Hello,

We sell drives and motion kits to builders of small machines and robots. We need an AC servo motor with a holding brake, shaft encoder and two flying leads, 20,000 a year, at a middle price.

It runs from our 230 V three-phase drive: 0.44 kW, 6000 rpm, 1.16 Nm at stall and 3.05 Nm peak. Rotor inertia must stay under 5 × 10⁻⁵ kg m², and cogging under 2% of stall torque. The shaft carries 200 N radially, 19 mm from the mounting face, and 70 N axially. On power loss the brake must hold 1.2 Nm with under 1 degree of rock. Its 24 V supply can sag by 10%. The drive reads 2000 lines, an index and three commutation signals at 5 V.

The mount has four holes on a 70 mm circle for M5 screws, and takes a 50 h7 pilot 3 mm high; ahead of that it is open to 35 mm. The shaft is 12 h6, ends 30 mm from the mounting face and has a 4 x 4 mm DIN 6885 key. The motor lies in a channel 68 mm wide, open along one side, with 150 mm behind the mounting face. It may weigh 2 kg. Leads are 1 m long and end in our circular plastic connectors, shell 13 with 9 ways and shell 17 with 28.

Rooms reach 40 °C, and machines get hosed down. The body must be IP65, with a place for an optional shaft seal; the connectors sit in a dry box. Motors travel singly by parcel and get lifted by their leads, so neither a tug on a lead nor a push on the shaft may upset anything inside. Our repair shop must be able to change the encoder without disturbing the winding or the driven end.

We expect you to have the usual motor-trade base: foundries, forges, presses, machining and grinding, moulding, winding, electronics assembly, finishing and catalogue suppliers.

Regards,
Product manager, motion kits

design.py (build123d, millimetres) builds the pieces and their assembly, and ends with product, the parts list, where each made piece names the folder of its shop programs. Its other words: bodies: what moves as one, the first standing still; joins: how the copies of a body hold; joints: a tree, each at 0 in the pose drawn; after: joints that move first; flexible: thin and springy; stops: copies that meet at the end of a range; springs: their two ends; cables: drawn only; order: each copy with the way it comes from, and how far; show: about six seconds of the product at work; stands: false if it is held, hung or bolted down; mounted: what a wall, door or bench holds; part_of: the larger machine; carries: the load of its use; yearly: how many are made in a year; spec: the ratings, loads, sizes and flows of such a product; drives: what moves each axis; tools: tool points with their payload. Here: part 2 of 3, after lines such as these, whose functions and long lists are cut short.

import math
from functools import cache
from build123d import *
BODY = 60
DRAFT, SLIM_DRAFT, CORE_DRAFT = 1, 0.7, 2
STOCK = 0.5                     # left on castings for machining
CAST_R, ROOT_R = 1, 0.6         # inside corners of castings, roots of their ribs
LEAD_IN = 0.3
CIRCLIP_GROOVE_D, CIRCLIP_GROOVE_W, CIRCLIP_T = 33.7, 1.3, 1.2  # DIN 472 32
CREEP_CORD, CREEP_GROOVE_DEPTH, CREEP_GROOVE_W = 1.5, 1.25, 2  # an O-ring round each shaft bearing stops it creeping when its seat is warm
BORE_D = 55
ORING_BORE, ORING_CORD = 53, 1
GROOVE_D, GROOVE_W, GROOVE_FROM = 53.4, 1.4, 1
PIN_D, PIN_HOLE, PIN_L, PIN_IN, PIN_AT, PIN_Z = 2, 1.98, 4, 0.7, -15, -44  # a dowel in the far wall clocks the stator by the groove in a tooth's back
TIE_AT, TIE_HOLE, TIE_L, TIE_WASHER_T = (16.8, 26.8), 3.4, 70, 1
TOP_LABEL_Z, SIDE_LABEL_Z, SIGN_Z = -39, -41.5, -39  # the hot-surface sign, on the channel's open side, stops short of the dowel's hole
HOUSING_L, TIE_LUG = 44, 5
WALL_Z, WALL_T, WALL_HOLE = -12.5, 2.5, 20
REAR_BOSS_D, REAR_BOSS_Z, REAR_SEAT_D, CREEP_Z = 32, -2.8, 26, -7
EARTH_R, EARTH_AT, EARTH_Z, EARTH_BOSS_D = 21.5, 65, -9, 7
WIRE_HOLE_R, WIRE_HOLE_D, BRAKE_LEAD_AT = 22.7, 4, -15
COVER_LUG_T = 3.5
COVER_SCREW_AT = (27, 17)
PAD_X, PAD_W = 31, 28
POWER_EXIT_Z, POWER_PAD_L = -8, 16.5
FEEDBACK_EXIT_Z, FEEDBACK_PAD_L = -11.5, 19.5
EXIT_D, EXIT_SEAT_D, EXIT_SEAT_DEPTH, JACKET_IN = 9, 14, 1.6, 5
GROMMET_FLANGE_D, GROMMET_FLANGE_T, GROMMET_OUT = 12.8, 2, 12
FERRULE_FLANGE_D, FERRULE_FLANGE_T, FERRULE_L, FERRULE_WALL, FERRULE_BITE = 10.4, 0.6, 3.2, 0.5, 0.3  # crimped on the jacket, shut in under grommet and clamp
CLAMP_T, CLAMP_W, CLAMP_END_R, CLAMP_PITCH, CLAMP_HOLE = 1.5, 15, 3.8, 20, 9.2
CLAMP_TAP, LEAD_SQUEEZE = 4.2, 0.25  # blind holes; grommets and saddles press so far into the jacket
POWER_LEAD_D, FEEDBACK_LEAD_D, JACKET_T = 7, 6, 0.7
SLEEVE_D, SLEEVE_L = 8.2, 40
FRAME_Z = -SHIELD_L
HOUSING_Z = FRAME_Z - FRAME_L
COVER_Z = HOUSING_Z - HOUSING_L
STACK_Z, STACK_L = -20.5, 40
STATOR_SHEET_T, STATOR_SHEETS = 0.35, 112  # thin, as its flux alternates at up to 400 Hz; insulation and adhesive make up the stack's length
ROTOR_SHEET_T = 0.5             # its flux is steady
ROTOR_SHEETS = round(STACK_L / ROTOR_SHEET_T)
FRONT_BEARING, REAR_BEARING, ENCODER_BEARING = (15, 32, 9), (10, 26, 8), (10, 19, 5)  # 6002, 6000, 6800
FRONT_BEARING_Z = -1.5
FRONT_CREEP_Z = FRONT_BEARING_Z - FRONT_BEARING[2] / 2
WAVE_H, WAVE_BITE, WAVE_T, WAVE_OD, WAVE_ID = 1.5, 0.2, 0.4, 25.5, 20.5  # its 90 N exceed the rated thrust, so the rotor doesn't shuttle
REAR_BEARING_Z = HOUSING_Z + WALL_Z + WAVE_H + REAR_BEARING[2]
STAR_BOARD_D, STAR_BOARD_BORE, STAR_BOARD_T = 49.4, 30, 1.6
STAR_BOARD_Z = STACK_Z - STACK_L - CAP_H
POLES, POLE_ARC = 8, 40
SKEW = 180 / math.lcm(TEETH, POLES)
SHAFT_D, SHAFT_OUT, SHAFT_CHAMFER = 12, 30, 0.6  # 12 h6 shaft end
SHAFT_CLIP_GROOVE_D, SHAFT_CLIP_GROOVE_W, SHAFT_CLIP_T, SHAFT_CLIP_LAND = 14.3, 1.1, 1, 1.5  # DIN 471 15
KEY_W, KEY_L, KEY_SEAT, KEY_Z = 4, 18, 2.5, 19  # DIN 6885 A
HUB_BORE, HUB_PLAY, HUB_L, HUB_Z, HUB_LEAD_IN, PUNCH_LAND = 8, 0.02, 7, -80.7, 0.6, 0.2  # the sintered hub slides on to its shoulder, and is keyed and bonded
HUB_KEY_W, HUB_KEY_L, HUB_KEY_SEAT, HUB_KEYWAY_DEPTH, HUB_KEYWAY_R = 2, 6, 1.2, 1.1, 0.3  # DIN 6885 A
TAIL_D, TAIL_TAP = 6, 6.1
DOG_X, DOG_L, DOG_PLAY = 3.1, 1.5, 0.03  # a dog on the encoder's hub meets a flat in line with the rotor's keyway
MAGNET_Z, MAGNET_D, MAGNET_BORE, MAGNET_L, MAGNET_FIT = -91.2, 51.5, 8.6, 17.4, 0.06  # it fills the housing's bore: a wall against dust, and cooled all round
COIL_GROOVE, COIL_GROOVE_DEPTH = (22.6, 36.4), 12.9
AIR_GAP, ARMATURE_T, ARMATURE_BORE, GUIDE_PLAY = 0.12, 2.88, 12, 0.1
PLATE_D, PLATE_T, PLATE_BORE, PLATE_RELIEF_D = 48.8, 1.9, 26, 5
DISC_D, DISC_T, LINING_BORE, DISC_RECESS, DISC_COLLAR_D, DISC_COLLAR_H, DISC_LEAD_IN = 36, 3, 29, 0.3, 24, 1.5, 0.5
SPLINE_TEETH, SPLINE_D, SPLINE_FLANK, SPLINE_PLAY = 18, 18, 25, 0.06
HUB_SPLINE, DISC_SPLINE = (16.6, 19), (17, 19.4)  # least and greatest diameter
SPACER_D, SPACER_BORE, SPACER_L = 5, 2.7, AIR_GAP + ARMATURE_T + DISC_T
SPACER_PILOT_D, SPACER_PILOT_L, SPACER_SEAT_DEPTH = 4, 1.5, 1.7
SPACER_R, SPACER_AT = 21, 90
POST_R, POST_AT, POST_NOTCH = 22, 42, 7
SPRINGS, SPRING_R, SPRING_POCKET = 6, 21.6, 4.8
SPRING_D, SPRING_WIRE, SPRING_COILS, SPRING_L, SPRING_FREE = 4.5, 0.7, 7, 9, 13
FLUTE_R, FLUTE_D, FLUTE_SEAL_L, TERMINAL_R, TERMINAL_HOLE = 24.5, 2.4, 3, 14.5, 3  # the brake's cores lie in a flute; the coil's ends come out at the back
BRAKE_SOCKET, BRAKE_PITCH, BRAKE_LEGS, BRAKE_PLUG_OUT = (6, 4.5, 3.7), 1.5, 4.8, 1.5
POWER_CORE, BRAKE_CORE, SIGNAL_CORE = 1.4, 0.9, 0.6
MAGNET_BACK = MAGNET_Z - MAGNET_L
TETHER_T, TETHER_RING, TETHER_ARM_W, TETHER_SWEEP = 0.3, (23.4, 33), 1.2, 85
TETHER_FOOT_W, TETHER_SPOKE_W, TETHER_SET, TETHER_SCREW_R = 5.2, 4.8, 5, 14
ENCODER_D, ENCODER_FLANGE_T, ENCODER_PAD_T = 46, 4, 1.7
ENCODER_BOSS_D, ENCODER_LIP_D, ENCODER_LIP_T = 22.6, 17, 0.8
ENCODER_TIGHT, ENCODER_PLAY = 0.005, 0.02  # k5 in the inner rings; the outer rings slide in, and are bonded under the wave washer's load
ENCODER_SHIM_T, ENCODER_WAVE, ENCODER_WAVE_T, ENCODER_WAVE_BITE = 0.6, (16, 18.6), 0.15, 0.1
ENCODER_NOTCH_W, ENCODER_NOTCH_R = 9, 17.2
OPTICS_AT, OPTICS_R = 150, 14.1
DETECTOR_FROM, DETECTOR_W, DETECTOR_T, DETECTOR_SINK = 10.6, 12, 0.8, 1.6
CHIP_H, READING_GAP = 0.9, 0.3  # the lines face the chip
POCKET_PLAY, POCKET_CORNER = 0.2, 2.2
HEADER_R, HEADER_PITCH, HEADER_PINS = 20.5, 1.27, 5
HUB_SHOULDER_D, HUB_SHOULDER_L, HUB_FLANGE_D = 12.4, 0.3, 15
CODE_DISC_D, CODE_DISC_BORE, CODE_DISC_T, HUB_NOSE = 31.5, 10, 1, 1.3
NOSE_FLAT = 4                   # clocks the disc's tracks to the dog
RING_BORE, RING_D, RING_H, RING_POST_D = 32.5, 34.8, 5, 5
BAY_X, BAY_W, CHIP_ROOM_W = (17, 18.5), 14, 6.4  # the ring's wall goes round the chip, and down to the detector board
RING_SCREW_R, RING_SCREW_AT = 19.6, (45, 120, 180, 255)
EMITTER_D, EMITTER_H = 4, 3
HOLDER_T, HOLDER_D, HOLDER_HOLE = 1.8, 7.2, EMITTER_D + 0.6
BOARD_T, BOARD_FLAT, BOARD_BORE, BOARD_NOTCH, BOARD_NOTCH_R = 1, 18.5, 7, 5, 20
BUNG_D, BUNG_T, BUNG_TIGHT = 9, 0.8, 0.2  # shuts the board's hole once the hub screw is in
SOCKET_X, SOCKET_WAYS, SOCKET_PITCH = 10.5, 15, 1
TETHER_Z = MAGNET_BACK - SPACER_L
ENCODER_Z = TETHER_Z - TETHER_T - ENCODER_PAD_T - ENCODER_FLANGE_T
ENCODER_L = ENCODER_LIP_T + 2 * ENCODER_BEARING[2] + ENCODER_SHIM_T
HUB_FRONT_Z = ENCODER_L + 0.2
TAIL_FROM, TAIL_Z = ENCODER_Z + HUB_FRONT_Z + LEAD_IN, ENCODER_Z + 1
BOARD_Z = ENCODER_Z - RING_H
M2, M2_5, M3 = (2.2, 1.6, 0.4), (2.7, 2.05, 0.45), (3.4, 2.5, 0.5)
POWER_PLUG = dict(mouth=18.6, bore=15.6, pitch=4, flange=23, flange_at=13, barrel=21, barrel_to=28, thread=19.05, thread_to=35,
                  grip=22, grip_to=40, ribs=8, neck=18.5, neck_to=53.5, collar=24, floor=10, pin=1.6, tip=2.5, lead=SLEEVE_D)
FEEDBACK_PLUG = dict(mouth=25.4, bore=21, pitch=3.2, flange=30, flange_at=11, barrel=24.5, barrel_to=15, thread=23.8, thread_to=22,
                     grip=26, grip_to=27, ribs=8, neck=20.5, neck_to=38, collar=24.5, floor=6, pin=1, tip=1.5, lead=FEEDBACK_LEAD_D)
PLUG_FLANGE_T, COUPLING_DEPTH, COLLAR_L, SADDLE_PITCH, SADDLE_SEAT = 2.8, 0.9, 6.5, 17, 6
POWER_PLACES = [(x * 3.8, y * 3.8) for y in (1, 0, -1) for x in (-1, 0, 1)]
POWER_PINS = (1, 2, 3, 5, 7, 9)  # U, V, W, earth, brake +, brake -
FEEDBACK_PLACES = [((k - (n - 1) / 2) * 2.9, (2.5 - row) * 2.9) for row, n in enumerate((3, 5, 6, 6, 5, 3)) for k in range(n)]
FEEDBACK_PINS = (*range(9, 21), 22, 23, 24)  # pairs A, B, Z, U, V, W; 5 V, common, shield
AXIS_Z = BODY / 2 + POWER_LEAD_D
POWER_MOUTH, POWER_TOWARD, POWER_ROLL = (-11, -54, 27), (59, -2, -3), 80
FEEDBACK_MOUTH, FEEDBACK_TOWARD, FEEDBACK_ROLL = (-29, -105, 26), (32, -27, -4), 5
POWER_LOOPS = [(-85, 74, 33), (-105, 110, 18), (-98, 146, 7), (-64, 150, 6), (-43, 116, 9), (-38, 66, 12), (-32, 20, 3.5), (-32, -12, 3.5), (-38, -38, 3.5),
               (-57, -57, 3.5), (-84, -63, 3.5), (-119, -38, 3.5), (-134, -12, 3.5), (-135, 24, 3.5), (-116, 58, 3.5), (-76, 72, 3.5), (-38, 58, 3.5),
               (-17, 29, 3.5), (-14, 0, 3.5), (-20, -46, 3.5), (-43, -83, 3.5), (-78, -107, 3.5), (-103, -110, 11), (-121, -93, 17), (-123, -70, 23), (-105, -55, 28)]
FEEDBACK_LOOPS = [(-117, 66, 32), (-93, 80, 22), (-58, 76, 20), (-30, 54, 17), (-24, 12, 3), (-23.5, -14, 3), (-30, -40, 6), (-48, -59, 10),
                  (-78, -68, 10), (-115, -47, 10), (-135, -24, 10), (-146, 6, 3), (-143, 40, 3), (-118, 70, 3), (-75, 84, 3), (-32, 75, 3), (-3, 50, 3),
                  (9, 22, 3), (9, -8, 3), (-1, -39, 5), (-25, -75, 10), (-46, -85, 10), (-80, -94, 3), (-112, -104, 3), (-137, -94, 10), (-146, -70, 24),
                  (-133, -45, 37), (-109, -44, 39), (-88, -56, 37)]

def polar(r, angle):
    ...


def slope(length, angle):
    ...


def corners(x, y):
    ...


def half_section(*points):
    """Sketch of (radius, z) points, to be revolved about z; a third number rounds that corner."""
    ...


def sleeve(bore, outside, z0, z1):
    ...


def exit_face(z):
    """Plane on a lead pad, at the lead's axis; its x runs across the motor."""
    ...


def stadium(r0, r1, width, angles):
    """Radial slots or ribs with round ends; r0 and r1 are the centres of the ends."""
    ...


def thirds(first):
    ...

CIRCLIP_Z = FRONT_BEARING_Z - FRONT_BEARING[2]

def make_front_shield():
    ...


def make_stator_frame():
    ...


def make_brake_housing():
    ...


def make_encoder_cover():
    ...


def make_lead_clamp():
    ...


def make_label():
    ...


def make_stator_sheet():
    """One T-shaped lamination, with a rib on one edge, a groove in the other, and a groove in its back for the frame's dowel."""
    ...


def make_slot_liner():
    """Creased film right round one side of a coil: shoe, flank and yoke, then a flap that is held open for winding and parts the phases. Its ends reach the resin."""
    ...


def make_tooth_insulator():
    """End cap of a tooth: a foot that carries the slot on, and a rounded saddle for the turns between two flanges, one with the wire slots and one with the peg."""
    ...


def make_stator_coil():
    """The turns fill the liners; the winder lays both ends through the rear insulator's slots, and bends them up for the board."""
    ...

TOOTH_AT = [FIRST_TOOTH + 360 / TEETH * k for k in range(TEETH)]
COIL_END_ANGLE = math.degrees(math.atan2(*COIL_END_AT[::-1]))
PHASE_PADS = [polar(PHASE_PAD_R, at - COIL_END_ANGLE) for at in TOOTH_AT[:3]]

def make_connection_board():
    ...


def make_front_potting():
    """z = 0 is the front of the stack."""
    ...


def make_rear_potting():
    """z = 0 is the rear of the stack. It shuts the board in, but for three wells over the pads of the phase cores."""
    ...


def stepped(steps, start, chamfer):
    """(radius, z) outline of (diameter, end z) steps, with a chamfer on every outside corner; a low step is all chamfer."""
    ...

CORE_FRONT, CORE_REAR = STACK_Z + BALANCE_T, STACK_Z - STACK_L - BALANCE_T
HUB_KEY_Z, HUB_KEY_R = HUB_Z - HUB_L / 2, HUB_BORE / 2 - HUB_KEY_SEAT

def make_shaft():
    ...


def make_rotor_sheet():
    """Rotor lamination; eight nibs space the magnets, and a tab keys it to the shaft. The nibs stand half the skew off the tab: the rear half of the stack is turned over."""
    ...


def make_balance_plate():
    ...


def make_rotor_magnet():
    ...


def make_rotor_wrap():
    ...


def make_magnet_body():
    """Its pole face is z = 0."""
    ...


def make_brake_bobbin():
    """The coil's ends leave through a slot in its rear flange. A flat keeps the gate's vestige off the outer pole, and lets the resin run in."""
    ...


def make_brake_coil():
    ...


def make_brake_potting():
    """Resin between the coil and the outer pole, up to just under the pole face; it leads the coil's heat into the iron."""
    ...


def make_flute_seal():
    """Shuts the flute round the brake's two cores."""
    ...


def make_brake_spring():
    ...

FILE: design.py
def brake_plate_outline(bore):
    """Notched for the housing's posts and for the brake's cores."""
    with BuildSketch() as outline:
        Circle(PLATE_D / 2)
        add(stadium(POST_R, PLATE_D, POST_NOTCH, thirds(POST_AT)), mode=Mode.SUBTRACT)
        with PolarLocations(MAGNET_D / 2, 1, BRAKE_LEAD_AT):
            Circle(PLATE_RELIEF_D / 2, mode=Mode.SUBTRACT)
        fillet([v for v in outline.vertices() if math.hypot(v.X, v.Y) > PLATE_D / 2 - 0.01 and abs(v.Y) > 0.01], 1.5)
        Circle(bore / 2, mode=Mode.SUBTRACT)
    return outline.sketch


def make_armature():
    """It slides on the three spacers, in reamed holes."""
    with BuildPart() as armature:
        extrude(brake_plate_outline(ARMATURE_BORE), amount=ARMATURE_T)
        with PolarLocations(SPACER_R, 3, SPACER_AT):
            Hole((SPACER_D + GUIDE_PLAY) / 2)
    return armature.part


def make_brake_plate():
    with BuildPart() as plate:
        extrude(brake_plate_outline(PLATE_BORE), amount=PLATE_T)
        with PolarLocations(SPACER_R, 3, SPACER_AT):
            Hole(M2_5[0] / 2)
    return plate.part


def spline(diameters, play):
    """Straight-flanked teeth between two diameters; at the pitch circle a tooth is so much thicker than half the pitch."""
    flank = [(d / 2, math.pi * SPLINE_D / SPLINE_TEETH / 4 + play / 2 - slope((d - SPLINE_D) / 2, SPLINE_FLANK)) for d in diameters]
    tooth = [(x, -y) for x, y in flank] + flank[::-1]
    with BuildSketch() as section:
        Polygon(*[Vector(corner).rotate(Axis.Z, 360 / SPLINE_TEETH * k) for k in range(SPLINE_TEETH) for corner in tooth], align=None)
    return section.sketch


def friction_disc_blank():
    """The lining, a thinner web, and a collar with a lead-in that lengthens the spline."""
    lining, r, collar, top, mouth = LINING_BORE / 2, DISC_D / 2, DISC_COLLAR_D / 2, DISC_T + DISC_COLLAR_H, DISC_SPLINE[0] / 2
    with BuildPart() as disc:
        revolve(half_section((0, DISC_RECESS), (lining - DISC_RECESS, DISC_RECESS), (lining, 0), (r, 0), (r, DISC_T), (lining, DISC_T), (lining - DISC_RECESS, DISC_T - DISC_RECESS),
                             (collar, DISC_T - DISC_RECESS, ROOT_R), (collar - LEAD_IN, top), (mouth + DISC_LEAD_IN, top), (mouth - DISC_LEAD_IN, top - 2 * DISC_LEAD_IN),
                             (0, top - 2 * DISC_LEAD_IN)), Axis.Z)
    return disc.part


def make_friction_disc():
    with BuildPart() as disc:
        add(friction_disc_blank())
        extrude(spline(DISC_SPLINE, SPLINE_PLAY / 2), amount=DISC_T + DISC_COLLAR_H, mode=Mode.SUBTRACT)
    return disc.part


def hub_keyway():
    with BuildSketch() as keyway:
        RectangleRounded(HUB_BORE / 2 + HUB_KEYWAY_DEPTH, HUB_KEY_W, HUB_KEYWAY_R, align=(Align.MIN, Align.CENTER))
    return keyway.sketch


def make_brake_hub():
    land = HUB_SPLINE[1] / 2 - PUNCH_LAND
    with BuildPart() as hub:
        extrude(spline(HUB_SPLINE, -SPLINE_PLAY / 2), amount=HUB_L)
        revolve(half_section((land - HUB_LEAD_IN, 0), (land + 1, 0), (land + 1, HUB_LEAD_IN), (land, HUB_LEAD_IN)), Axis.Z, mode=Mode.SUBTRACT)
        with Locations((0, 0, HUB_L)):
            CounterSinkHole(HUB_BORE / 2, HUB_BORE / 2 + LEAD_IN, counter_sink_angle=90)
        extrude(hub_keyway(), amount=HUB_L, mode=Mode.SUBTRACT)
    return hub.part


SPACER_LINE = stepped([(SPACER_PILOT_D - 0.02, 0), (SPACER_D, SPACER_L)], -SPACER_PILOT_L, 0.2)


def make_spacer():
    """Its pilot stands in the magnet body, its shoulder on z = 0."""
    with BuildPart() as spacer:
        revolve(half_section((SPACER_BORE / 2, -SPACER_PILOT_L), *SPACER_LINE, (SPACER_BORE / 2, SPACER_L)), Axis.Z)
    return spacer.part


BRAKE_PLUG, BRAKE_PLUG_RISE = (3, 3.5, 2.4), 0.9  # the part of the plug that is in the socket


def make_brake_socket():
    """Side-entry socket; its mouth is x = 0, and the coil's ends are soldered to its two legs."""
    with BuildPart() as socket:
        Box(*BRAKE_SOCKET, align=(Align.MAX, Align.CENTER, Align.MIN))
        with Locations((0, 0, BRAKE_PLUG_RISE)):
            Box(*BRAKE_PLUG, align=(Align.MAX, Align.CENTER, Align.MIN), mode=Mode.SUBTRACT)
        with Locations((-BRAKE_LEGS, 0, 0)), GridLocations(1, BRAKE_PITCH, 1, 2):
            Box(0.5, 0.5, 2.7, align=(Align.CENTER, Align.CENTER, Align.MAX))
    return socket.part


def make_brake_plug():
    with BuildPart() as plug:
        with Locations((0, 0, BRAKE_PLUG_RISE)):
            Box(*BRAKE_PLUG, align=(Align.MAX, Align.CENTER, Align.MIN))
            Box(BRAKE_PLUG_OUT, BRAKE_SOCKET[1], BRAKE_PLUG[2], align=(Align.MIN, Align.CENTER, Align.MIN))
    return plug.part


# ================================================================ encoder

ENCODER_SEAT_R = (ENCODER_BEARING[1] + ENCODER_PLAY) / 2
ENCODER_SEAT = [(ENCODER_SEAT_R + LEAD_IN, ENCODER_L), (ENCODER_SEAT_R, ENCODER_L - LEAD_IN), (ENCODER_SEAT_R, ENCODER_LIP_T),
                (ENCODER_LIP_D / 2, ENCODER_LIP_T), (ENCODER_LIP_D / 2, 0)]
RING_SCREWS = [polar(RING_SCREW_R, at) for at in RING_SCREW_AT]
HEADER_PLACES = [(HEADER_R + (row - 0.5) * HEADER_PITCH, (k - (HEADER_PINS - 1) / 2) * HEADER_PITCH) for k in range(HEADER_PINS) for row in (0, 1)]
HEADER_HOLE = 0.65


@cache
def encoder_casting():
    """Its rear face, toward the code disc, is z = 0."""
    with BuildPart() as casting:
        with BuildSketch(Plane.XY.offset(-STOCK)) as flange:
            Circle(ENCODER_D / 2)
            with PolarLocations(ENCODER_NOTCH_R, 3, SPACER_AT):
                RectangleRounded(ENCODER_D / 2, ENCODER_NOTCH_W, 2, align=(Align.MIN, Align.CENTER), mode=Mode.SUBTRACT)
            with PolarLocations(HEADER_R - 2.5, 1, OPTICS_AT):
                RectangleRounded(ENCODER_D / 2, 8, 1, align=(Align.MIN, Align.CENTER), mode=Mode.SUBTRACT)
        extrude(amount=ENCODER_FLANGE_T + STOCK, taper=CORE_DRAFT)
        with BuildSketch(Plane.XY.offset(ENCODER_FLANGE_T)):
            Circle(TETHER_RING[1] / 2)
        extrude(amount=ENCODER_PAD_T, taper=CORE_DRAFT)
        with BuildSketch(Plane.XY.offset(ENCODER_FLANGE_T + ENCODER_PAD_T)):
            Circle(ENCODER_BOSS_D / 2)
        extrude(amount=ENCODER_L - ENCODER_FLANGE_T - ENCODER_PAD_T, taper=CORE_DRAFT)
        seat, lip = ENCODER_BEARING[1] / 2 - 0.3, ENCODER_LIP_D / 2 - 0.3
        floor = ENCODER_LIP_T + STOCK
        revolve(half_section((0, -STOCK), (lip - 0.1, -STOCK), (lip, floor), (seat - 0.4, floor), (seat, ENCODER_L), (0, ENCODER_L)), Axis.Z, mode=Mode.SUBTRACT)
    return casting.part


def make_encoder_housing():
    with BuildPart() as housing:
        add(encoder_casting())
        revolve(half_section((0, -1), (ENCODER_D, -1), (ENCODER_D, 0), *ENCODER_SEAT[::-1], (0, ENCODER_L)), Axis.Z, mode=Mode.SUBTRACT)
        with BuildSketch():
            with PolarLocations(DETECTOR_FROM - POCKET_PLAY, 1, OPTICS_AT):
                RectangleRounded(ENCODER_D, DETECTOR_W + 2 * POCKET_PLAY, POCKET_CORNER, align=(Align.MIN, Align.CENTER))
        extrude(amount=DETECTOR_SINK, mode=Mode.SUBTRACT)
        with PolarLocations(TETHER_SCREW_R, 3, SPACER_AT), Locations((0, 0, ENCODER_L)):
            Hole(2 / 2)
        with Locations([(x, y, ENCODER_L) for x, y in RING_SCREWS]):
            Hole(2 / 2)
    return housing.part


HUB_FLANGE_Z = DETECTOR_SINK - DETECTOR_T - CHIP_H - READING_GAP
HUB_END_Z, DOG_Z = HUB_FLANGE_Z - HUB_NOSE, HUB_FRONT_Z + DOG_L
ENCODER_HUB_LINE = stepped([(ENCODER_BEARING[0] + ENCODER_TIGHT, ENCODER_LIP_T), (HUB_SHOULDER_D, ENCODER_LIP_T - HUB_SHOULDER_L), (HUB_FLANGE_D, HUB_FLANGE_Z),
                            (CODE_DISC_BORE - 0.1, HUB_END_Z)], DOG_Z, 0.2)


def make_encoder_hub():
    """Hollow shaft of the encoder; the motor's shaft is drawn against the floor of its bore. The dog at its mouth and the flat on its nose are parallel."""
    floor = TAIL_Z - ENCODER_Z
    with BuildPart() as hub:
        revolve(half_section((TAIL_D / 2 + LEAD_IN, DOG_Z), *ENCODER_HUB_LINE, (M3[0] / 2, HUB_END_Z), (M3[0] / 2, floor),
                             (TAIL_D / 2, floor), (TAIL_D / 2, HUB_FRONT_Z - LEAD_IN), (TAIL_D / 2 + LEAD_IN, HUB_FRONT_Z)), Axis.Z)
        with Locations((DOG_X + DOG_PLAY, 0, HUB_FRONT_Z)):
            Box(HUB_FLANGE_D, HUB_FLANGE_D, DOG_L, align=(Align.MAX, Align.CENTER, Align.MIN), mode=Mode.SUBTRACT)
        with Locations((NOSE_FLAT, 0, HUB_END_Z)):
            Box(HUB_FLANGE_D, HUB_FLANGE_D, HUB_NOSE, align=(Align.MIN, Align.CENTER, Align.MIN), mode=Mode.SUBTRACT)
    return hub.part


def make_code_disc():
    with BuildPart() as disc:
        with BuildSketch():
            Circle(CODE_DISC_BORE / 2)
            with Locations((NOSE_FLAT + 0.05, 0)):
                Rectangle(CODE_DISC_BORE, CODE_DISC_BORE, align=(Align.MIN, Align.CENTER), mode=Mode.SUBTRACT)
        bore = extrude(amount=CODE_DISC_T, mode=Mode.PRIVATE)
        Cylinder(CODE_DISC_D / 2, CODE_DISC_T, align=(Align.CENTER, Align.CENTER, Align.MIN))
        add(bore, mode=Mode.SUBTRACT)
    return disc.part


def make_encoder_shim():
    with BuildPart() as shim:
        revolve(sleeve(ENCODER_BEARING[0] + 0.1, HUB_SHOULDER_D, 0, ENCODER_SHIM_T), Axis.Z)
    return shim.part


def make_encoder_bung():
    with BuildPart() as bung:
        stem = (BOARD_BORE + BUNG_TIGHT) / 2
        revolve(half_section((0, -BOARD_T), (stem - 0.2, -BOARD_T), (stem, 0.2 - BOARD_T), (stem, 0), (BUNG_D / 2, 0), (BUNG_D / 2, BUNG_T), (0, BUNG_T)), Axis.Z)
    return bung.part


def make_dust_ring():
    """Walls disc and detector chip in and carries the main board (on z = 0); its holder shades the emitter, and a tongue shuts the detector's pocket."""
    with BuildPart() as ring:
        with BuildSketch():
            Circle(RING_D / 2)
            add(stadium(OPTICS_R, RING_SCREW_R, RING_POST_D, RING_SCREW_AT))
            with PolarLocations(BAY_X[1] + slope(RING_H, DRAFT), 1, OPTICS_AT):
                RectangleRounded(BAY_W / 2, BAY_W, 0.5, align=(Align.MAX, Align.CENTER))
        extrude(amount=RING_H, taper=DRAFT)
        with BuildSketch(Plane.XY.offset(RING_H)):
            Circle(RING_BORE / 2)
            with PolarLocations(BAY_X[0], 1, OPTICS_AT):
                RectangleRounded(CHIP_ROOM_W, CHIP_ROOM_W, 0.4, align=(Align.MAX, Align.CENTER))
        extrude(amount=-RING_H, taper=DRAFT, mode=Mode.SUBTRACT)
        with BuildSketch(Plane.XY.offset(RING_H)):
            with PolarLocations(sum(BAY_X) / 2, 1, OPTICS_AT):
                Rectangle(BAY_X[1] - BAY_X[0] - 0.1, DETECTOR_W + POCKET_PLAY)
        extrude(amount=DETECTOR_SINK - DETECTOR_T, taper=DRAFT)
        with BuildSketch():
            add(stadium(OPTICS_R, RING_D, HOLDER_D, [OPTICS_AT]))
            Circle(BAY_X[0] + 0.6, mode=Mode.INTERSECT)
        extrude(amount=HOLDER_T)
        with BuildSketch():
            with PolarLocations(OPTICS_R, 1, OPTICS_AT):
                Circle(HOLDER_HOLE / 2)
        extrude(amount=HOLDER_T, mode=Mode.SUBTRACT)
        with BuildSketch(Plane.XY.offset(RING_H)):
            with Locations(RING_SCREWS):
                Circle(M2[0] / 2 + 0.1)
        extrude(amount=-RING_H, taper=DRAFT, mode=Mode.SUBTRACT)
    return ring.part


def make_emitter():
    """Its lens sends parallel light through the disc onto the detector."""
    with BuildPart() as emitter:
        Cylinder(EMITTER_D / 2, EMITTER_H, align=(Align.CENTER, Align.CENTER, Align.MIN))
        fillet(emitter.edges().sort_by(Axis.Z)[-1], 0.4 * EMITTER_D)
    return emitter.part


def make_tether():
    """Three curved spring arms: stiff against turning, soft along the shaft, and 430 N/mm across it.
    Dowel, rotor key, dog and flat bring electrical zero within 4 degrees; the slots trim it."""
    with BuildPart() as tether:
        with BuildSketch() as outline:
            Circle(TETHER_RING[1] / 2)
            for foot in thirds(SPACER_AT):
                SlotArc(Edge.make_circle(SPACER_R, start_angle=foot, end_angle=foot + TETHER_SWEEP), TETHER_ARM_W)
                SlotArc(Edge.make_circle(SPACER_R, start_angle=foot - TETHER_SET, end_angle=foot + TETHER_SET), TETHER_FOOT_W)
            add(stadium(TETHER_SCREW_R, SPACER_R - 1.5, TETHER_SPOKE_W, thirds(SPACER_AT + TETHER_SWEEP)))
            for foot in thirds(SPACER_AT):
                SlotArc(Edge.make_circle(SPACER_R, start_angle=foot - TETHER_SET, end_angle=foot + TETHER_SET), M2_5[0], mode=Mode.SUBTRACT)
            Circle(TETHER_RING[0] / 2, mode=Mode.SUBTRACT)
            with PolarLocations(TETHER_SCREW_R, 3, SPACER_AT):
                Circle(M2[0] / 2, mode=Mode.SUBTRACT)
        extrude(amount=TETHER_T)
    return tether.part


# The two boards face the rear, so that their own y is the motor's -y.
def make_detector_board():
    with BuildPart() as board:
        with BuildSketch():
            with Locations((DETECTOR_FROM, 0)):
                RectangleRounded(ENCODER_D / 2 - DETECTOR_FROM, DETECTOR_W, 2, align=(Align.MIN, Align.CENTER))
            with Locations(HEADER_PLACES):
                Circle(HEADER_HOLE / 2, mode=Mode.SUBTRACT)
        extrude(amount=DETECTOR_T)
    return board.part


def make_encoder_board():
    with BuildPart() as board:
        with BuildSketch():
            Circle(ENCODER_D / 2)
            with Locations((BOARD_FLAT, 0)):
                Rectangle(ENCODER_D, ENCODER_D, align=(Align.MIN, Align.CENTER), mode=Mode.SUBTRACT)
            add(stadium(BOARD_NOTCH_R, ENCODER_D, BOARD_NOTCH, thirds(-SPACER_AT)), mode=Mode.SUBTRACT)
            Circle(BOARD_BORE / 2, mode=Mode.SUBTRACT)
            with Locations([(x, -y) for x, y in RING_SCREWS]):
                Circle(M2[0] / 2, mode=Mode.SUBTRACT)
            with PolarLocations(0, 1, -OPTICS_AT), Locations(HEADER_PLACES):
                Circle(HEADER_HOLE / 2, mode=Mode.SUBTRACT)
        extrude(amount=BOARD_T)
    return board.part


def make_board_header():
    """Two rows of five pins at 1.27; the strip stands on the detector board."""
    reach = DETECTOR_SINK - DETECTOR_T + RING_H + BOARD_T + 0.8
    with BuildPart() as header:
        with Locations((HEADER_R, 0, 0)):
            Box(3.4, HEADER_PINS * HEADER_PITCH, 2.5, align=(Align.CENTER, Align.CENTER, Align.MIN))
        with BuildSketch(Plane.XY.offset(-DETECTOR_T - 0.8)):
            with Locations(HEADER_PLACES):
                Rectangle(0.4, 0.4)
        extrude(amount=DETECTOR_T + 0.8 + reach)
    return header.part


SOCKET_W = (SOCKET_WAYS - 1) * SOCKET_PITCH + 3


def make_encoder_socket():
    """Side-entry socket; its mouth is x = 0."""
    with BuildPart() as socket:
        Box(4.25, SOCKET_W, 2.9, align=(Align.MAX, Align.CENTER, Align.MIN))
        with Locations((0, 0, 0.5)):
            Box(3, SOCKET_W - 1.6, 1.9, align=(Align.MAX, Align.CENTER, Align.MIN), mode=Mode.SUBTRACT)
    return socket.part


def make_encoder_plug():
    with BuildPart() as plug:
        with Locations((0, 0, 0.5)):
            Box(3, SOCKET_W - 1.6, 1.9, align=(Align.MAX, Align.CENTER, Align.MIN))
        with Locations((0, 0, 0.1)):
            Box(2, SOCKET_W, 2.8, align=(Align.MIN, Align.CENTER, Align.MIN))
    return plug.part


# ================================================================ connectors (bought)

def receptacle(plug, places):
    """Free-hanging receptacle: coupling thread, keyways, flange with four flats and the thread for the backshell."""
    root, flange = plug["mouth"] / 2 - COUPLING_DEPTH, -plug["flange_at"]
    with BuildPart() as shell:
        revolve(half_section((0, -plug["floor"]), (plug["bore"] / 2, -plug["floor"]), (plug["bore"] / 2, -LEAD_IN), (plug["bore"] / 2 + LEAD_IN, 0),
                             (root, 0), (root, flange), (plug["flange"] / 2, flange), (plug["flange"] / 2, flange - PLUG_FLANGE_T),
                             (plug["barrel"] / 2, flange - PLUG_FLANGE_T), (plug["barrel"] / 2, -plug["barrel_to"]), (plug["thread"] / 2, -plug["barrel_to"]),
                             (plug["thread"] / 2, -plug["thread_to"]), (0, -plug["thread_to"])), Axis.Z)
        with BuildLine():
            path = Helix(plug["pitch"], plug["flange_at"] - 3.2, root, center=(0, 0, flange + 2.1))
        z = flange + 2.1
        sweep(half_section((root - 0.2, z - 1), (root + COUPLING_DEPTH, z - 0.6), (root + COUPLING_DEPTH, z + 0.6), (root - 0.2, z + 1)), path, is_frenet=True)
        with BuildSketch(Plane.XY.offset(flange)):
            with PolarLocations(plug["flange"] / 2, 4, 45):
                Rectangle(1.6, plug["flange"] / 2)
        extrude(amount=-PLUG_FLANGE_T, mode=Mode.SUBTRACT)
        with BuildSketch():
            for angle, width in ((90, 3), (20, 1.5), (160, 1.5), (235, 1.5), (305, 1.5)):
                with PolarLocations(plug["bore"] / 2, 1, angle):
                    Rectangle(0.7 if plug is POWER_PLUG else 1.2, width)
        extrude(amount=-plug["floor"], mode=Mode.SUBTRACT)
        with Locations(places):
            Hole(plug["pin"] / 2 + 0.35)
    return shell.part


def pin(plug):
    """Crimp pin; z = 0 is the floor of the mouth."""
    r, tip, tail = plug["pin"] / 2, plug["floor"] - plug["tip"], plug["floor"] - plug["thread_to"]
    with BuildPart() as contact:
        revolve(half_section((0, tail), (r + 0.35, tail), (r + 0.35, 0), (r, 0), (r, tip), (0, tip)), Axis.Z)
        fillet(contact.edges().sort_by(Axis.Z)[-1], 0.8 * r)
    return contact.part


def collar_half(plug, side):
    """Half of the ring that clamps the lead."""
    with BuildSketch(Plane.XY.offset(-plug["neck_to"] - (0.2 if side < 0 else 0))) as half:
        Circle(plug["collar"] / 2)
        with Locations((0, side * 0.3)):
            Rectangle(BODY, BODY, align=(Align.CENTER, Align.MIN if side > 0 else Align.MAX), mode=Mode.INTERSECT)
        Circle(plug["lead"] / 2 - LEAD_SQUEEZE, mode=Mode.SUBTRACT)
    return half.sketch


def collar_screws(plug):
    """Plane on which the two clamp screws seat."""
    return Plane(origin=(0, -SADDLE_SEAT, -plug["neck_to"] - COLLAR_L / 2), x_dir=(1, 0, 0), z_dir=(0, -1, 0))


def backshell(plug):
    mouth, grip, neck = -plug["barrel_to"], plug["grip"] / 2, plug["neck"] / 2
    with BuildPart() as shell:
        revolve(half_section((plug["thread"] / 2, mouth), (grip + 0.8, mouth), (grip + 0.8, mouth - 2), (grip, mouth - 2), (grip - 0.3, -plug["grip_to"]),
                             (neck, -plug["grip_to"] - 2), (neck, -plug["neck_to"]), (plug["lead"] / 2 + 1, -plug["neck_to"]),
                             (neck - 1.5, -plug["neck_to"] + 2), (neck - 1.5, -plug["grip_to"] - 1), (plug["thread"] / 2, -plug["thread_to"] - 1)), Axis.Z)
        with BuildSketch(Plane.XY.offset(mouth - 2)):
            with PolarLocations(grip, plug["ribs"], 10):
                RectangleRounded(1.4, 1.8, 0.5)
        extrude(amount=plug["barrel_to"] + 3.5 - plug["grip_to"])
        extrude(collar_half(plug, 1), amount=-COLLAR_L)
        with Locations(collar_screws(plug)), GridLocations(SADDLE_PITCH, 1, 2, 1):
            Hole(2.3 / 2)
    return shell.part


def saddle(plug):
    with BuildPart() as bar:
        extrude(collar_half(plug, -1), amount=0.2 - COLLAR_L)
        with BuildSketch(collar_screws(plug)):
            with GridLocations(SADDLE_PITCH + 2, 1, 2, 1):
                Rectangle(8, 2 * COLLAR_L)
        extrude(amount=plug["collar"], mode=Mode.SUBTRACT)
        with Locations(collar_screws(plug)), GridLocations(SADDLE_PITCH, 1, 2, 1):
            Hole(3.1 / 2)
    return bar.part


def make_power_receptacle():
    return receptacle(POWER_PLUG, POWER_PLACES)


def make_power_pin():
    return pin(POWER_PLUG)


def make_power_backshell():
    return backshell(POWER_PLUG)


def make_power_saddle():
    return saddle(POWER_PLUG)


def make_feedback_receptacle():
    return receptacle(FEEDBACK_PLUG, FEEDBACK_PLACES)


def make_feedback_pin():
    return pin(FEEDBACK_PLUG)


def make_feedback_backshell():
    return backshell(FEEDBACK_PLUG)


def make_feedback_saddle():
    return saddle(FEEDBACK_PLUG)


# ================================================================ standard parts

def cap_screw(d, length):
    """ISO 4762."""
    head, key = {3: (5.5, 2.5)}[d]
    with BuildPart() as screw:
        revolve(half_section((0, -length), (0.38 * d, -length), (d / 2, 0.12 * d - length), (d / 2, 0), (head / 2, 0), (head / 2, 0.9 * d), (head / 2 - 0.1 * d, d), (0, d)), Axis.Z)
        with BuildSketch(Plane.XY.offset(d)):
            RegularPolygon(key / 2, 6, major_radius=False)
        extrude(amount=-0.55 * d, mode=Mode.SUBTRACT)
    return screw.part


def button_screw(d, length):
    """ISO 7380."""
    head, high, key = {2.5: (4.7, 1.4, 1.5)}[d]
    with BuildPart() as screw:
        revolve(half_section((0, -length), (0.38 * d, -length), (d / 2, 0.12 * d - length), (d / 2, 0), (head / 2, 0), (head / 2, 0.15 * high), (0.46 * head, 0.4 * high),
                             (0.2 * head, high), (0, high)), Axis.Z)
        with BuildSketch(Plane.XY.offset(high)):
            RegularPolygon(key / 2, 6, major_radius=False)
        extrude(amount=-0.7 * high, mode=Mode.SUBTRACT)
    return screw.part


def pan_screw(d, length, point=0.12):
    """ISO 7045, or with a long point a tapping screw."""
    head, high = {2: (4, 1.6), 2.5: (5, 2.1), 2.9: (5.5, 2.4), 3: (5.6, 2.4)}[d]
    with BuildPart() as screw:
        revolve(half_section((0, -length), (max(0.5 - point, 0.1) * d, -length), (d / 2, point * d - length), (d / 2, 0), (head / 2, 0), (head / 2, high), (0, high)), Axis.Z)
        fillet(screw.edges().sort_by(Axis.Z)[-1], 0.55 * high)
        with BuildSketch(Plane.XY.offset(high)):
            Rectangle(0.9 * d, 0.22 * d)
            Rectangle(0.22 * d, 0.9 * d)
        extrude(amount=-0.55 * high, mode=Mode.SUBTRACT)
    return screw.part


def bearing_ring(size, outer):
    bore, outside, width = size
    split = bore + 0.32 * (outside - bore)
    with BuildPart() as ring:
        revolve(sleeve(split + 0.1, outside, 0, width) if outer else sleeve(bore, split, 0, width), Axis.Z)
        chamfer(ring.edges().filter_by(GeomType.CIRCLE).group_by(SortBy.RADIUS)[-1 if outer else 0], LEAD_IN)
    return ring.part


def make_o_ring():
    with BuildPart() as ring:
        Torus((ORING_BORE + ORING_CORD) / 2, ORING_CORD / 2)
    return ring.part


def make_circlip():
    with BuildPart() as clip:
        with BuildSketch():
            Circle(CIRCLIP_GROOVE_D / 2)
            with Locations((0.7, 0)):
                Circle(CIRCLIP_GROOVE_D / 2 - 2.5, mode=Mode.SUBTRACT)
            with PolarLocations(14, 2, -20, 80):
                Circle(2.4)
                Circle(1.25, mode=Mode.SUBTRACT)
            Polygon((0, 0), polar(BODY, -14), polar(BODY, 14), align=None, mode=Mode.SUBTRACT)
        extrude(amount=CIRCLIP_T)
    return clip.part


def make_shaft_circlip():
    with BuildPart() as clip:
        with BuildSketch():
            with Locations((-0.5, 0)):
                Circle(SHAFT_CLIP_GROOVE_D / 2 + 1.7)
            with PolarLocations(8.8, 2, -17, 68):
                Circle(1.8)
                Circle(0.85, mode=Mode.SUBTRACT)
            Circle(SHAFT_CLIP_GROOVE_D / 2, mode=Mode.SUBTRACT)
            Polygon((0, 0), polar(BODY, -7), polar(BODY, 7), align=None, mode=Mode.SUBTRACT)
        extrude(amount=SHAFT_CLIP_T)
    return clip.part


def wave_washer(diameters, thickness, height):
    rise = (height - thickness) / 2
    with BuildPart() as washer:
        rims = [Edge.make_spline([Vector(*polar(d / 2, a), rise * (1 + math.cos(math.radians(3 * a)))) for a in range(0, 360, 15)], periodic=True) for d in diameters]
        add(Solid.extrude(Face.make_surface_from_curves(*rims), (0, 0, thickness)))
    return washer.part


def make_wave_washer():
    return wave_washer((WAVE_ID, WAVE_OD), WAVE_T, WAVE_H + WAVE_BITE)


def make_encoder_wave_washer():
    return wave_washer(ENCODER_WAVE, ENCODER_WAVE_T, ENCODER_SHIM_T + ENCODER_WAVE_BITE)


def bearing_o_ring(bearing):
    with BuildPart() as ring:
        Torus((bearing[1] + CREEP_GROOVE_DEPTH) / 2, CREEP_CORD / 2)
    return ring.part


def make_stator_pin():
    with BuildPart() as dowel:
        Cylinder(PIN_D / 2, PIN_L, align=(Align.CENTER, Align.CENTER, Align.MIN))
        chamfer(dowel.edges().filter_by(GeomType.CIRCLE), 0.2)
    return dowel.part


def make_lock_washer():
    with BuildPart() as washer:
        revolve(sleeve(3.1, 5.6, 0, TIE_WASHER_T), Axis.Z, 350)
    return washer.part


def parallel_key(length, width):
    with BuildPart() as key:
        with BuildSketch():
            SlotOverall(length, width, rotation=90)
        extrude(amount=width)
    return key.part


def grommet(lead):
    """Seals the lead and guards its bend; z = 0 is the pad, where the clamp squeezes its flange."""
    seat, r, bore = -EXIT_SEAT_DEPTH, EXIT_D / 2, lead / 2 - LEAD_SQUEEZE
    with BuildPart() as bush:
        revolve(half_section((bore, seat), (GROMMET_FLANGE_D / 2, seat), (GROMMET_FLANGE_D / 2, seat + GROMMET_FLANGE_T),
                             (r, seat + GROMMET_FLANGE_T), (r, 2 * CLAMP_T), (lead / 2 + 0.7, GROMMET_OUT), (lead / 2, GROMMET_OUT), (bore, 2 * CLAMP_T)), Axis.Z)
    return bush.part

def ferrule(lead):
    """The lead's anchor, as crimped; z = 0 is the pad. Its flange is wider than the holes in wall and clamp."""
    face, bore = -EXIT_SEAT_DEPTH, lead / 2 - FERRULE_BITE
    with BuildPart() as anchor:
        revolve(half_section((bore, face - FERRULE_L), (bore + FERRULE_WALL, face - FERRULE_L), (bore + FERRULE_WALL, face - FERRULE_FLANGE_T),
                             (FERRULE_FLANGE_D / 2, face - FERRULE_FLANGE_T), (FERRULE_FLANGE_D / 2, face), (bore, face)), Axis.Z)
    return anchor.part


LUG_T, LUG_BARREL = 0.8, 8.5


def make_earth_lug():
    """Ring terminal M3; the barrel points along +y."""
    with BuildPart() as lug:
        with BuildSketch():
            Circle(2.8)
            Rectangle(2.6, LUG_BARREL, align=(Align.CENTER, Align.MIN))
            Circle(1.6, mode=Mode.SUBTRACT)
        extrude(amount=LUG_T)
        with BuildSketch(Plane.XZ.offset(-LUG_BARREL)):
            with Locations((0, 1.6)):
                Circle(1.5)
        extrude(amount=4)
    return lug.part


# ================================================================ places

MOTOR = Plane(origin=(0, 0, AXIS_Z), x_dir=(0, 1, 0), z_dir=(1, 0, 0)).location
REARWARD = Rot(180, 0, 0)


def at(z, angle=0, r=0):
    """A place in the motor: so far along the shaft, so far round it, so far out."""
    return MOTOR * Location((0, 0, z), (0, 0, angle)) * Pos(r, 0, 0)


def lying(mouth, toward, roll):
    across = Vector(0, 0, 1).cross(Vector(toward))
    return Plane(origin=mouth, x_dir=across, z_dir=toward).location * Rot(0, 0, roll)


POWER_END, FEEDBACK_END = lying(POWER_MOUTH, POWER_TOWARD, POWER_ROLL), lying(FEEDBACK_MOUTH, FEEDBACK_TOWARD, FEEDBACK_ROLL)
POWER_EXIT, FEEDBACK_EXIT = MOTOR * exit_face(HOUSING_Z + POWER_EXIT_Z).location, MOTOR * exit_face(COVER_Z + FEEDBACK_EXIT_Z).location
STACK_MIDDLE, STACK_REAR = STACK_Z - STACK_L / 2, STACK_Z - STACK_L
ARMATURE_Z = MAGNET_Z + AIR_GAP
DISC_Z = ARMATURE_Z + ARMATURE_T
PLATE_Z = DISC_Z + DISC_T
BOBBIN_Z = MAGNET_Z - COIL_GROOVE_DEPTH
GROOVE_MIDDLE = GROOVE_FROM + GROOVE_W / 2
DETECTOR = at(ENCODER_Z + DETECTOR_SINK, OPTICS_AT) * REARWARD
BOARD = at(BOARD_Z) * REARWARD
BRAKE_TERMINAL = at(MAGNET_BACK, BRAKE_LEAD_AT, TERMINAL_R) * Rot(0, 0, -90) * Pos(BRAKE_LEGS, 0, 0) * REARWARD
EARTH = at(HOUSING_Z + EARTH_Z, EARTH_AT, EARTH_R)
ENCODER_BEARING_Z = [ENCODER_Z + ENCODER_LIP_T + k * (ENCODER_BEARING[2] + ENCODER_SHIM_T) for k in (0, 1)]
MAGNET_ROWS = [(STACK_MIDDLE, SKEW / 2), (STACK_REAR, -SKEW / 2)]


# ================================================================ leads (bought by the metre), each 1 m long

def point(place, x, y, z):
    return (place * Pos(x, y, z)).position


def heading(place, x, y, z):
    return point(place, x, y, z) - place.position


def two_arcs(a, a_way, b, b_way):
    """Two tangent arcs from one point and direction to the next."""
    chord, spread = b - a, 2 * (1 - a_way.dot(b_way))
    along = chord.dot(a_way + b_way)
    reach = (math.sqrt(along ** 2 + spread * chord.dot(chord)) - along) / spread
    joint = (a + b + (a_way - b_way) * reach) / 2
    return Edge.make_tangent_arc(a, a_way, joint), Edge.make_tangent_arc(joint, b - b_way * reach - joint, b)


def lead_path(exit_place, loops, end_place, plug):
    """From inside the ferrule, round the loops, to inside the backshell."""
    leaves, enters = point(exit_place, 0, 0, GROMMET_OUT), point(end_place, 0, 0, -plug["neck_to"] - COLLAR_L)
    spots = [leaves, *(Vector(spot) for spot in loops), enters]
    ways = []
    for a, b, c in zip(spots, spots[1:], spots[2:]):
        way = (b - a).normalized() * (c - b).length + (c - b).normalized() * (b - a).length
        level = (b.Z - a.Z) * (c.Z - b.Z) <= 0
        ways.append(Vector(way.X, way.Y, 0 if level else way.Z).normalized())
    ways = [heading(exit_place, 0, 0, 1), *ways, heading(end_place, 0, 0, 1)]
    arcs = [arc for k in range(len(spots) - 1) for arc in two_arcs(spots[k], ways[k], spots[k + 1], ways[k + 1])]
    return Wire([Edge.make_line(point(exit_place, 0, 0, -JACKET_IN), leaves), *arcs, Edge.make_line(enters, point(end_place, 0, 0, 2 - plug["neck_to"]))])


def hose(path, bore, outside):
    with BuildPart() as tube:
        with BuildSketch(Plane(origin=path @ 0, z_dir=path % 0)):
            Circle(outside / 2)
            Circle(bore / 2, mode=Mode.SUBTRACT)
        sweep(path=path)
    return tube.part


POWER_PATH = lead_path(POWER_EXIT, POWER_LOOPS, POWER_END, POWER_PLUG)
FEEDBACK_PATH = lead_path(FEEDBACK_EXIT, FEEDBACK_LOOPS, FEEDBACK_END, FEEDBACK_PLUG)


def make_power_lead():
    return hose(POWER_PATH, POWER_LEAD_D - 2 * JACKET_T, POWER_LEAD_D)


def make_feedback_lead():
    return hose(FEEDBACK_PATH, FEEDBACK_LEAD_D - 2 * JACKET_T, FEEDBACK_LEAD_D)


def make_shrink_sleeve():
    return hose(POWER_PATH.trim(1 - SLEEVE_L / POWER_PATH.length, 1), POWER_LEAD_D, SLEEVE_D)


if __name__ == "__main__":
    sheet, liner, insulator, coil = make_stator_sheet(), make_slot_liner(), make_tooth_insulator(), make_stator_coil()
    rotor_sheet, magnet, balance_plate = make_rotor_sheet(), make_rotor_magnet(), make_balance_plate()
    spring, spacer, o_ring, clamp, film = make_brake_spring(), make_spacer(), make_o_ring(), make_lead_clamp(), make_label()
    power_pin, feedback_pin, lock_washer = make_power_pin(), make_feedback_pin(), make_lock_washer()
    encoder_inner, encoder_outer = bearing_ring(ENCODER_BEARING, False), bearing_ring(ENCODER_BEARING, True)
    tie_screw, cover_screw, spacer_screw, brake_screw = pan_screw(3, TIE_L), pan_screw(2.5, 8), button_screw(2.5, 14), cap_screw(3, 25)
    tether_screw, board_screw, clamp_screw, saddle_screw = pan_screw(2, 4), pan_screw(2, 10), pan_screw(2.5, 5), pan_screw(2.9, 16, 0.8)
    assembly = Compound(children=[
        at(0) * make_front_shield(),  # Front shield-1
        at(FRAME_Z) * make_stator_frame(),  # Stator frame-1
        at(HOUSING_Z) * make_brake_housing(),  # Brake housing-1
        at(COVER_Z) * make_encoder_cover(),  # Encoder cover-1
        *[at(z) * o_ring for z in (FRAME_Z - GROOVE_MIDDLE, HOUSING_Z + GROOVE_MIDDLE, COVER_Z - GROOVE_MIDDLE)],  # O-ring
        *[at(HOUSING_Z - TIE_LUG) * Pos(x, y) * REARWARD * lock_washer for x, y in corners(*TIE_AT)],  # Lock washer
        *[at(HOUSING_Z - TIE_LUG - TIE_WASHER_T) * Pos(x, y) * REARWARD * tie_screw for x, y in corners(*TIE_AT)],  # Tie screw
        *[at(COVER_Z - COVER_LUG_T) * Pos(x, y) * REARWARD * cover_screw for x, y in corners(*COVER_SCREW_AT)],  # Cover screw
        at(TOP_LABEL_Z, 90, BODY / 2) * Rot(0, 90, 0) * film,  # Warning label-1
        at(SIDE_LABEL_Z, 180, BODY / 2) * Rot(0, 90, 0) * film,  # Nameplate-1
        at(SIGN_Z, 0, BODY / 2) * Rot(0, 90, 0) * film,  # Hot-surface sign-1
        *[at(STACK_REAR + k * STACK_L / STATOR_SHEETS, angle) * sheet for angle in TOOTH_AT for k in range(STATOR_SHEETS)],  # Stator sheet
        *[at(STACK_MIDDLE, angle) * Rot(turn, 0, 0) * liner for angle in TOOTH_AT for turn in (0, 180)],  # Slot liner
        *[at(z, angle) * Rot(turn, 0, 0) * insulator for angle in TOOTH_AT for z, turn in ((STACK_Z, 0), (STACK_REAR, 180))],  # Tooth insulator
        *[at(STACK_MIDDLE, angle) * coil for angle in TOOTH_AT],  # Stator coil
        at(STAR_BOARD_Z - STAR_BOARD_T) * make_connection_board(),  # Connection board-1
        at(STACK_Z) * make_front_potting(),  # Front potting-1
        at(STACK_REAR) * make_rear_potting(),  # Rear potting-1
        at(FRAME_Z + PIN_Z, PIN_AT, BORE_D / 2 - PIN_IN) * Rot(0, 90, 0) * make_stator_pin(),  # Stator pin-1
        at(0) * make_shaft(),  # Shaft-1
        at(KEY_Z) * Plane.YZ.offset(SHAFT_D / 2 - KEY_SEAT).location * parallel_key(KEY_L, KEY_W),  # Key-1
        at(HUB_KEY_Z) * Plane.YZ.offset(HUB_KEY_R).location * parallel_key(HUB_KEY_L, HUB_KEY_W),  # Hub key-1
        *[at(STACK_Z - (k + 1) * ROTOR_SHEET_T) * rotor_sheet for k in range(ROTOR_SHEETS // 2)],  # Rotor sheet
        *[at(STACK_MIDDLE - k * ROTOR_SHEET_T) * REARWARD * rotor_sheet for k in range(ROTOR_SHEETS // 2)],  # Rotor sheet
        *[at(z) * balance_plate for z in (STACK_Z, CORE_REAR)],  # Balance plate
        *[at(z, 360 / POLES * k + skew - POLE_ARC / 2) * magnet for z, skew in MAGNET_ROWS for k in range(POLES)],  # Rotor magnet
        at(STACK_REAR) * make_rotor_wrap(),  # Rotor wrap-1
        at(CIRCLIP_Z) * bearing_ring(FRONT_BEARING, False),  # Front bearing inner ring-1
        at(CIRCLIP_Z) * bearing_ring(FRONT_BEARING, True),  # Front bearing outer ring-1
        at(CIRCLIP_Z - CIRCLIP_T) * make_circlip(),  # Circlip-1
        at(FRONT_BEARING_Z) * make_shaft_circlip(),  # Shaft circlip-1
        at(FRONT_CREEP_Z) * bearing_o_ring(FRONT_BEARING),  # Front bearing O-ring-1
        at(REAR_BEARING_Z - REAR_BEARING[2]) * bearing_ring(REAR_BEARING, False),  # Rear bearing inner ring-1
        at(REAR_BEARING_Z - REAR_BEARING[2]) * bearing_ring(REAR_BEARING, True),  # Rear bearing outer ring-1
        at(HOUSING_Z + CREEP_Z) * bearing_o_ring(REAR_BEARING),  # Bearing O-ring-1
        at(HOUSING_Z + WALL_Z) * make_wave_washer(),  # Wave washer-1
        at(MAGNET_Z) * make_magnet_body(),  # Magnet body-1
        at(BOBBIN_Z, BRAKE_LEAD_AT) * make_brake_bobbin(),  # Brake bobbin-1
        at(BOBBIN_Z) * make_brake_coil(),  # Brake coil-1
        at(BOBBIN_Z) * make_brake_potting(),  # Brake potting-1
        at(MAGNET_BACK) * make_flute_seal(),  # Flute seal-1
        BRAKE_TERMINAL * make_brake_socket(),  # Brake socket-1
        BRAKE_TERMINAL * make_brake_plug(),  # Brake plug-1
        *[at(ARMATURE_Z - SPRING_L, 360 / SPRINGS * k, SPRING_R) * spring for k in range(SPRINGS)],  # Brake spring
        at(ARMATURE_Z) * make_armature(),  # Armature-1
        at(DISC_Z) * make_friction_disc(),  # Friction disc-1
        at(PLATE_Z) * make_brake_plate(),  # Brake plate-1
        at(HUB_Z - HUB_L) * make_brake_hub(),  # Brake hub-1
        *[at(MAGNET_Z, angle, SPACER_R) * spacer for angle in thirds(SPACER_AT)],  # Spacer
        *[at(MAGNET_BACK, angle, SPACER_R) * REARWARD * spacer for angle in thirds(SPACER_AT)],  # Spacer
        *[at(PLATE_Z + PLATE_T, angle, SPACER_R) * spacer_screw for angle in thirds(SPACER_AT)],  # Spacer screw
        *[at(TETHER_Z - TETHER_T, angle, SPACER_R) * REARWARD * spacer_screw for angle in thirds(SPACER_AT)],  # Spacer screw
        *[at(MAGNET_BACK, angle, POST_R) * REARWARD * brake_screw for angle in thirds(POST_AT)],  # Brake screw
        at(ENCODER_Z) * make_encoder_housing(),  # Encoder housing-1
        *[at(z) * encoder_inner for z in ENCODER_BEARING_Z],  # Encoder bearing inner ring
        *[at(z) * encoder_outer for z in ENCODER_BEARING_Z],  # Encoder bearing outer ring
        at(ENCODER_BEARING_Z[1] - ENCODER_SHIM_T) * make_encoder_shim(),  # Encoder shim-1
        at(ENCODER_BEARING_Z[1] - ENCODER_SHIM_T) * make_encoder_wave_washer(),  # Encoder wave washer-1
        at(ENCODER_Z) * make_encoder_hub(),  # Encoder hub-1
        at(ENCODER_Z + HUB_FLANGE_Z - CODE_DISC_T) * make_code_disc(),  # Code disc-1
        at(ENCODER_Z + HUB_END_Z) * REARWARD * cap_screw(3, 8),  # Hub screw-1
        at(TETHER_Z - TETHER_T) * make_tether(),  # Tether-1
        *[at(TETHER_Z, angle, TETHER_SCREW_R) * tether_screw for angle in thirds(SPACER_AT)],  # Tether screw
        DETECTOR * make_detector_board(),  # Detector board-1
        DETECTOR * Pos(0, 0, DETECTOR_T) * make_board_header(),  # Board header-1
        at(BOARD_Z) * make_dust_ring(),  # Dust ring-1
        BOARD * make_encoder_board(),  # Encoder board-1
        at(BOARD_Z, OPTICS_AT, OPTICS_R) * make_emitter(),  # Emitter-1
        *[at(BOARD_Z - BOARD_T, angle, RING_SCREW_R) * REARWARD * board_screw for angle in RING_SCREW_AT],  # Board screw
        BOARD * Pos(SOCKET_X, 0, BOARD_T) * make_encoder_socket(),  # Encoder socket-1
        BOARD * Pos(SOCKET_X, 0, BOARD_T) * make_encoder_plug(),  # Encoder plug-1
        BOARD * Pos(0, 0, BOARD_T) * make_encoder_bung(),  # Encoder bung-1
        EARTH * make_earth_lug(),  # Earth lug-1
        EARTH * Pos(0, 0, LUG_T) * lock_washer,  # Lock washer-5
        EARTH * Pos(0, 0, LUG_T + TIE_WASHER_T) * pan_screw(3, 8),  # Earth screw-1
        POWER_EXIT * grommet(POWER_LEAD_D),  # Power grommet-1
        FEEDBACK_EXIT * grommet(FEEDBACK_LEAD_D),  # Feedback grommet-1
        POWER_EXIT * ferrule(POWER_LEAD_D),  # Power ferrule-1
        FEEDBACK_EXIT * ferrule(FEEDBACK_LEAD_D),  # Feedback ferrule-1
        *[place * clamp for place in (POWER_EXIT, FEEDBACK_EXIT)],  # Lead clamp
        *[place * Pos(side * CLAMP_PITCH / 2, 0, CLAMP_T) * clamp_screw for place in (POWER_EXIT, FEEDBACK_EXIT) for side in (1, -1)],  # Clamp screw
        Location() * make_power_lead(),  # Power lead-1
        Location() * make_shrink_sleeve(),  # Shrink sleeve-1
        Location() * make_feedback_lead(),  # Feedback lead-1
        POWER_END * make_power_receptacle(),  # Power receptacle-1
        *[POWER_END * Pos(*POWER_PLACES[n - 1], -POWER_PLUG["floor"]) * power_pin for n in POWER_PINS],  # Power pin
        POWER_END * make_power_backshell(),  # Power backshell-1
        POWER_END * make_power_saddle(),  # Power saddle-1
        FEEDBACK_END * make_feedback_receptacle(),  # Feedback receptacle-1
        *[FEEDBACK_END * Pos(*FEEDBACK_PLACES[n - 1], -FEEDBACK_PLUG["floor"]) * feedback_pin for n in FEEDBACK_PINS],  # Feedback pin
        FEEDBACK_END * make_feedback_backshell(),  # Feedback backshell-1
        FEEDBACK_END * make_feedback_saddle(),  # Feedback saddle-1
        *[place * collar_screws(plug).location * Pos(side * SADDLE_PITCH / 2, 0) * saddle_screw
          for place, plug in ((POWER_END, POWER_PLUG), (FEEDBACK_END, FEEDBACK_PLUG)) for side in (1, -1)],  # Saddle screw
    ])


# ================================================================ wiring

def station(place, where, way):
    """A point of a cable and its direction there, both given in a place's own frame."""
    spot = point(place, *where)
    return ["housing", [round(v, 2) for v in spot], [round(v, 3) for v in heading(place, *way).normalized()]]


def bundle(path, lead_d):
    """The stranded cores, all along the inside of a jacket."""
    count = round(path.length / 12)
    through = [["housing", [round(v, 2) for v in path @ (k / count)], [round(v, 3) for v in path % (k / count)]] for k in range(count + 1)]
    return {"d": round(lead_d - 2 * JACKET_T - 0.4, 1), "finish": "black rubber", "through": through}


def core(d, colour, *stations):
    return {"d": d, "finish": f"{colour} plastic", "through": list(stations)}


def pin_core(d, colour, place, plug, xy, squeeze):
    """From the jacket's end to the crimp of a pin."""
    return core(d, colour, station(place, (xy[0] * squeeze, xy[1] * squeeze, -plug["neck_to"] + 2), (0, 0, 1)), station(place, (*xy, -plug["thread_to"]), (0, 0, 1)))


EXIT_IN, POWER_Z, FEEDBACK_Z = PAD_X - JACKET_IN, HOUSING_Z + POWER_EXIT_Z, COVER_Z + FEEDBACK_EXIT_Z
PAD_Z, INWARD, FORWARD, BACK = STAR_BOARD_Z - STAR_BOARD_T, (-1, 0, 0), (0, 0, 1), (0, 0, -1)
POWER_COLOURS = [(POWER_CORE, "red"), (POWER_CORE, "white"), (POWER_CORE, "black"), (POWER_CORE, "green"), (BRAKE_CORE, "yellow"), (BRAKE_CORE, "blue")]
SIGNAL_COLOURS = ["green", "white", "blue", "white", "yellow", "white", "grey", "white", "brown", "white", "orange", "white", "red", "black", "grey"]
BRAKE_WAY = at(0, BRAKE_LEAD_AT)
PLUG_Z = BOARD_Z - BOARD_T - 1.5
PHASE_LOOP_R, PHASE_LOOP_Z, BRAKE_LOOP_R, SIGNAL_LOOP_R = 18.9, POWER_Z + 1.2, 15.5, 24.8


def round_shaft(r, angle, z, climb=0, way=-1):
    """A point of a loop that runs round the shaft, clockwise unless way is 1."""
    return station(at(0, angle), (r, 0, z), (0, way, climb))


def phase_core(k):
    """Half a turn round the potting's collar: slack to solder it with the housing drawn back."""
    r, pad_at = PHASE_LOOP_R + k * (POWER_CORE + 0.2), TOOTH_AT[k] - COIL_END_ANGLE - 360
    return core(*POWER_COLOURS[k], station(MOTOR, (EXIT_IN, 1.5 * (1 - k), PHASE_LOOP_Z), INWARD),
                *[round_shaft(r, angle, PHASE_LOOP_Z) for angle in range(-30, round(pad_at) + 15, -30)], station(MOTOR, (*PHASE_PADS[k], PAD_Z), FORWARD))


def earth_core():
    """The long way round to its lug, outside the phases: it has the most slack, and takes a pull last."""
    r = PHASE_LOOP_R + 3 * (POWER_CORE + 0.2)
    return core(*POWER_COLOURS[3], station(MOTOR, (EXIT_IN, -1.5, POWER_Z - 0.4), INWARD), round_shaft(r - 1.5, -22, POWER_Z - 0.4),
                *[round_shaft(r, angle, PHASE_LOOP_Z) for angle in range(-60, -260, -30)], station(EARTH, (0, LUG_BARREL, 1.6), (0, -1, 0)))
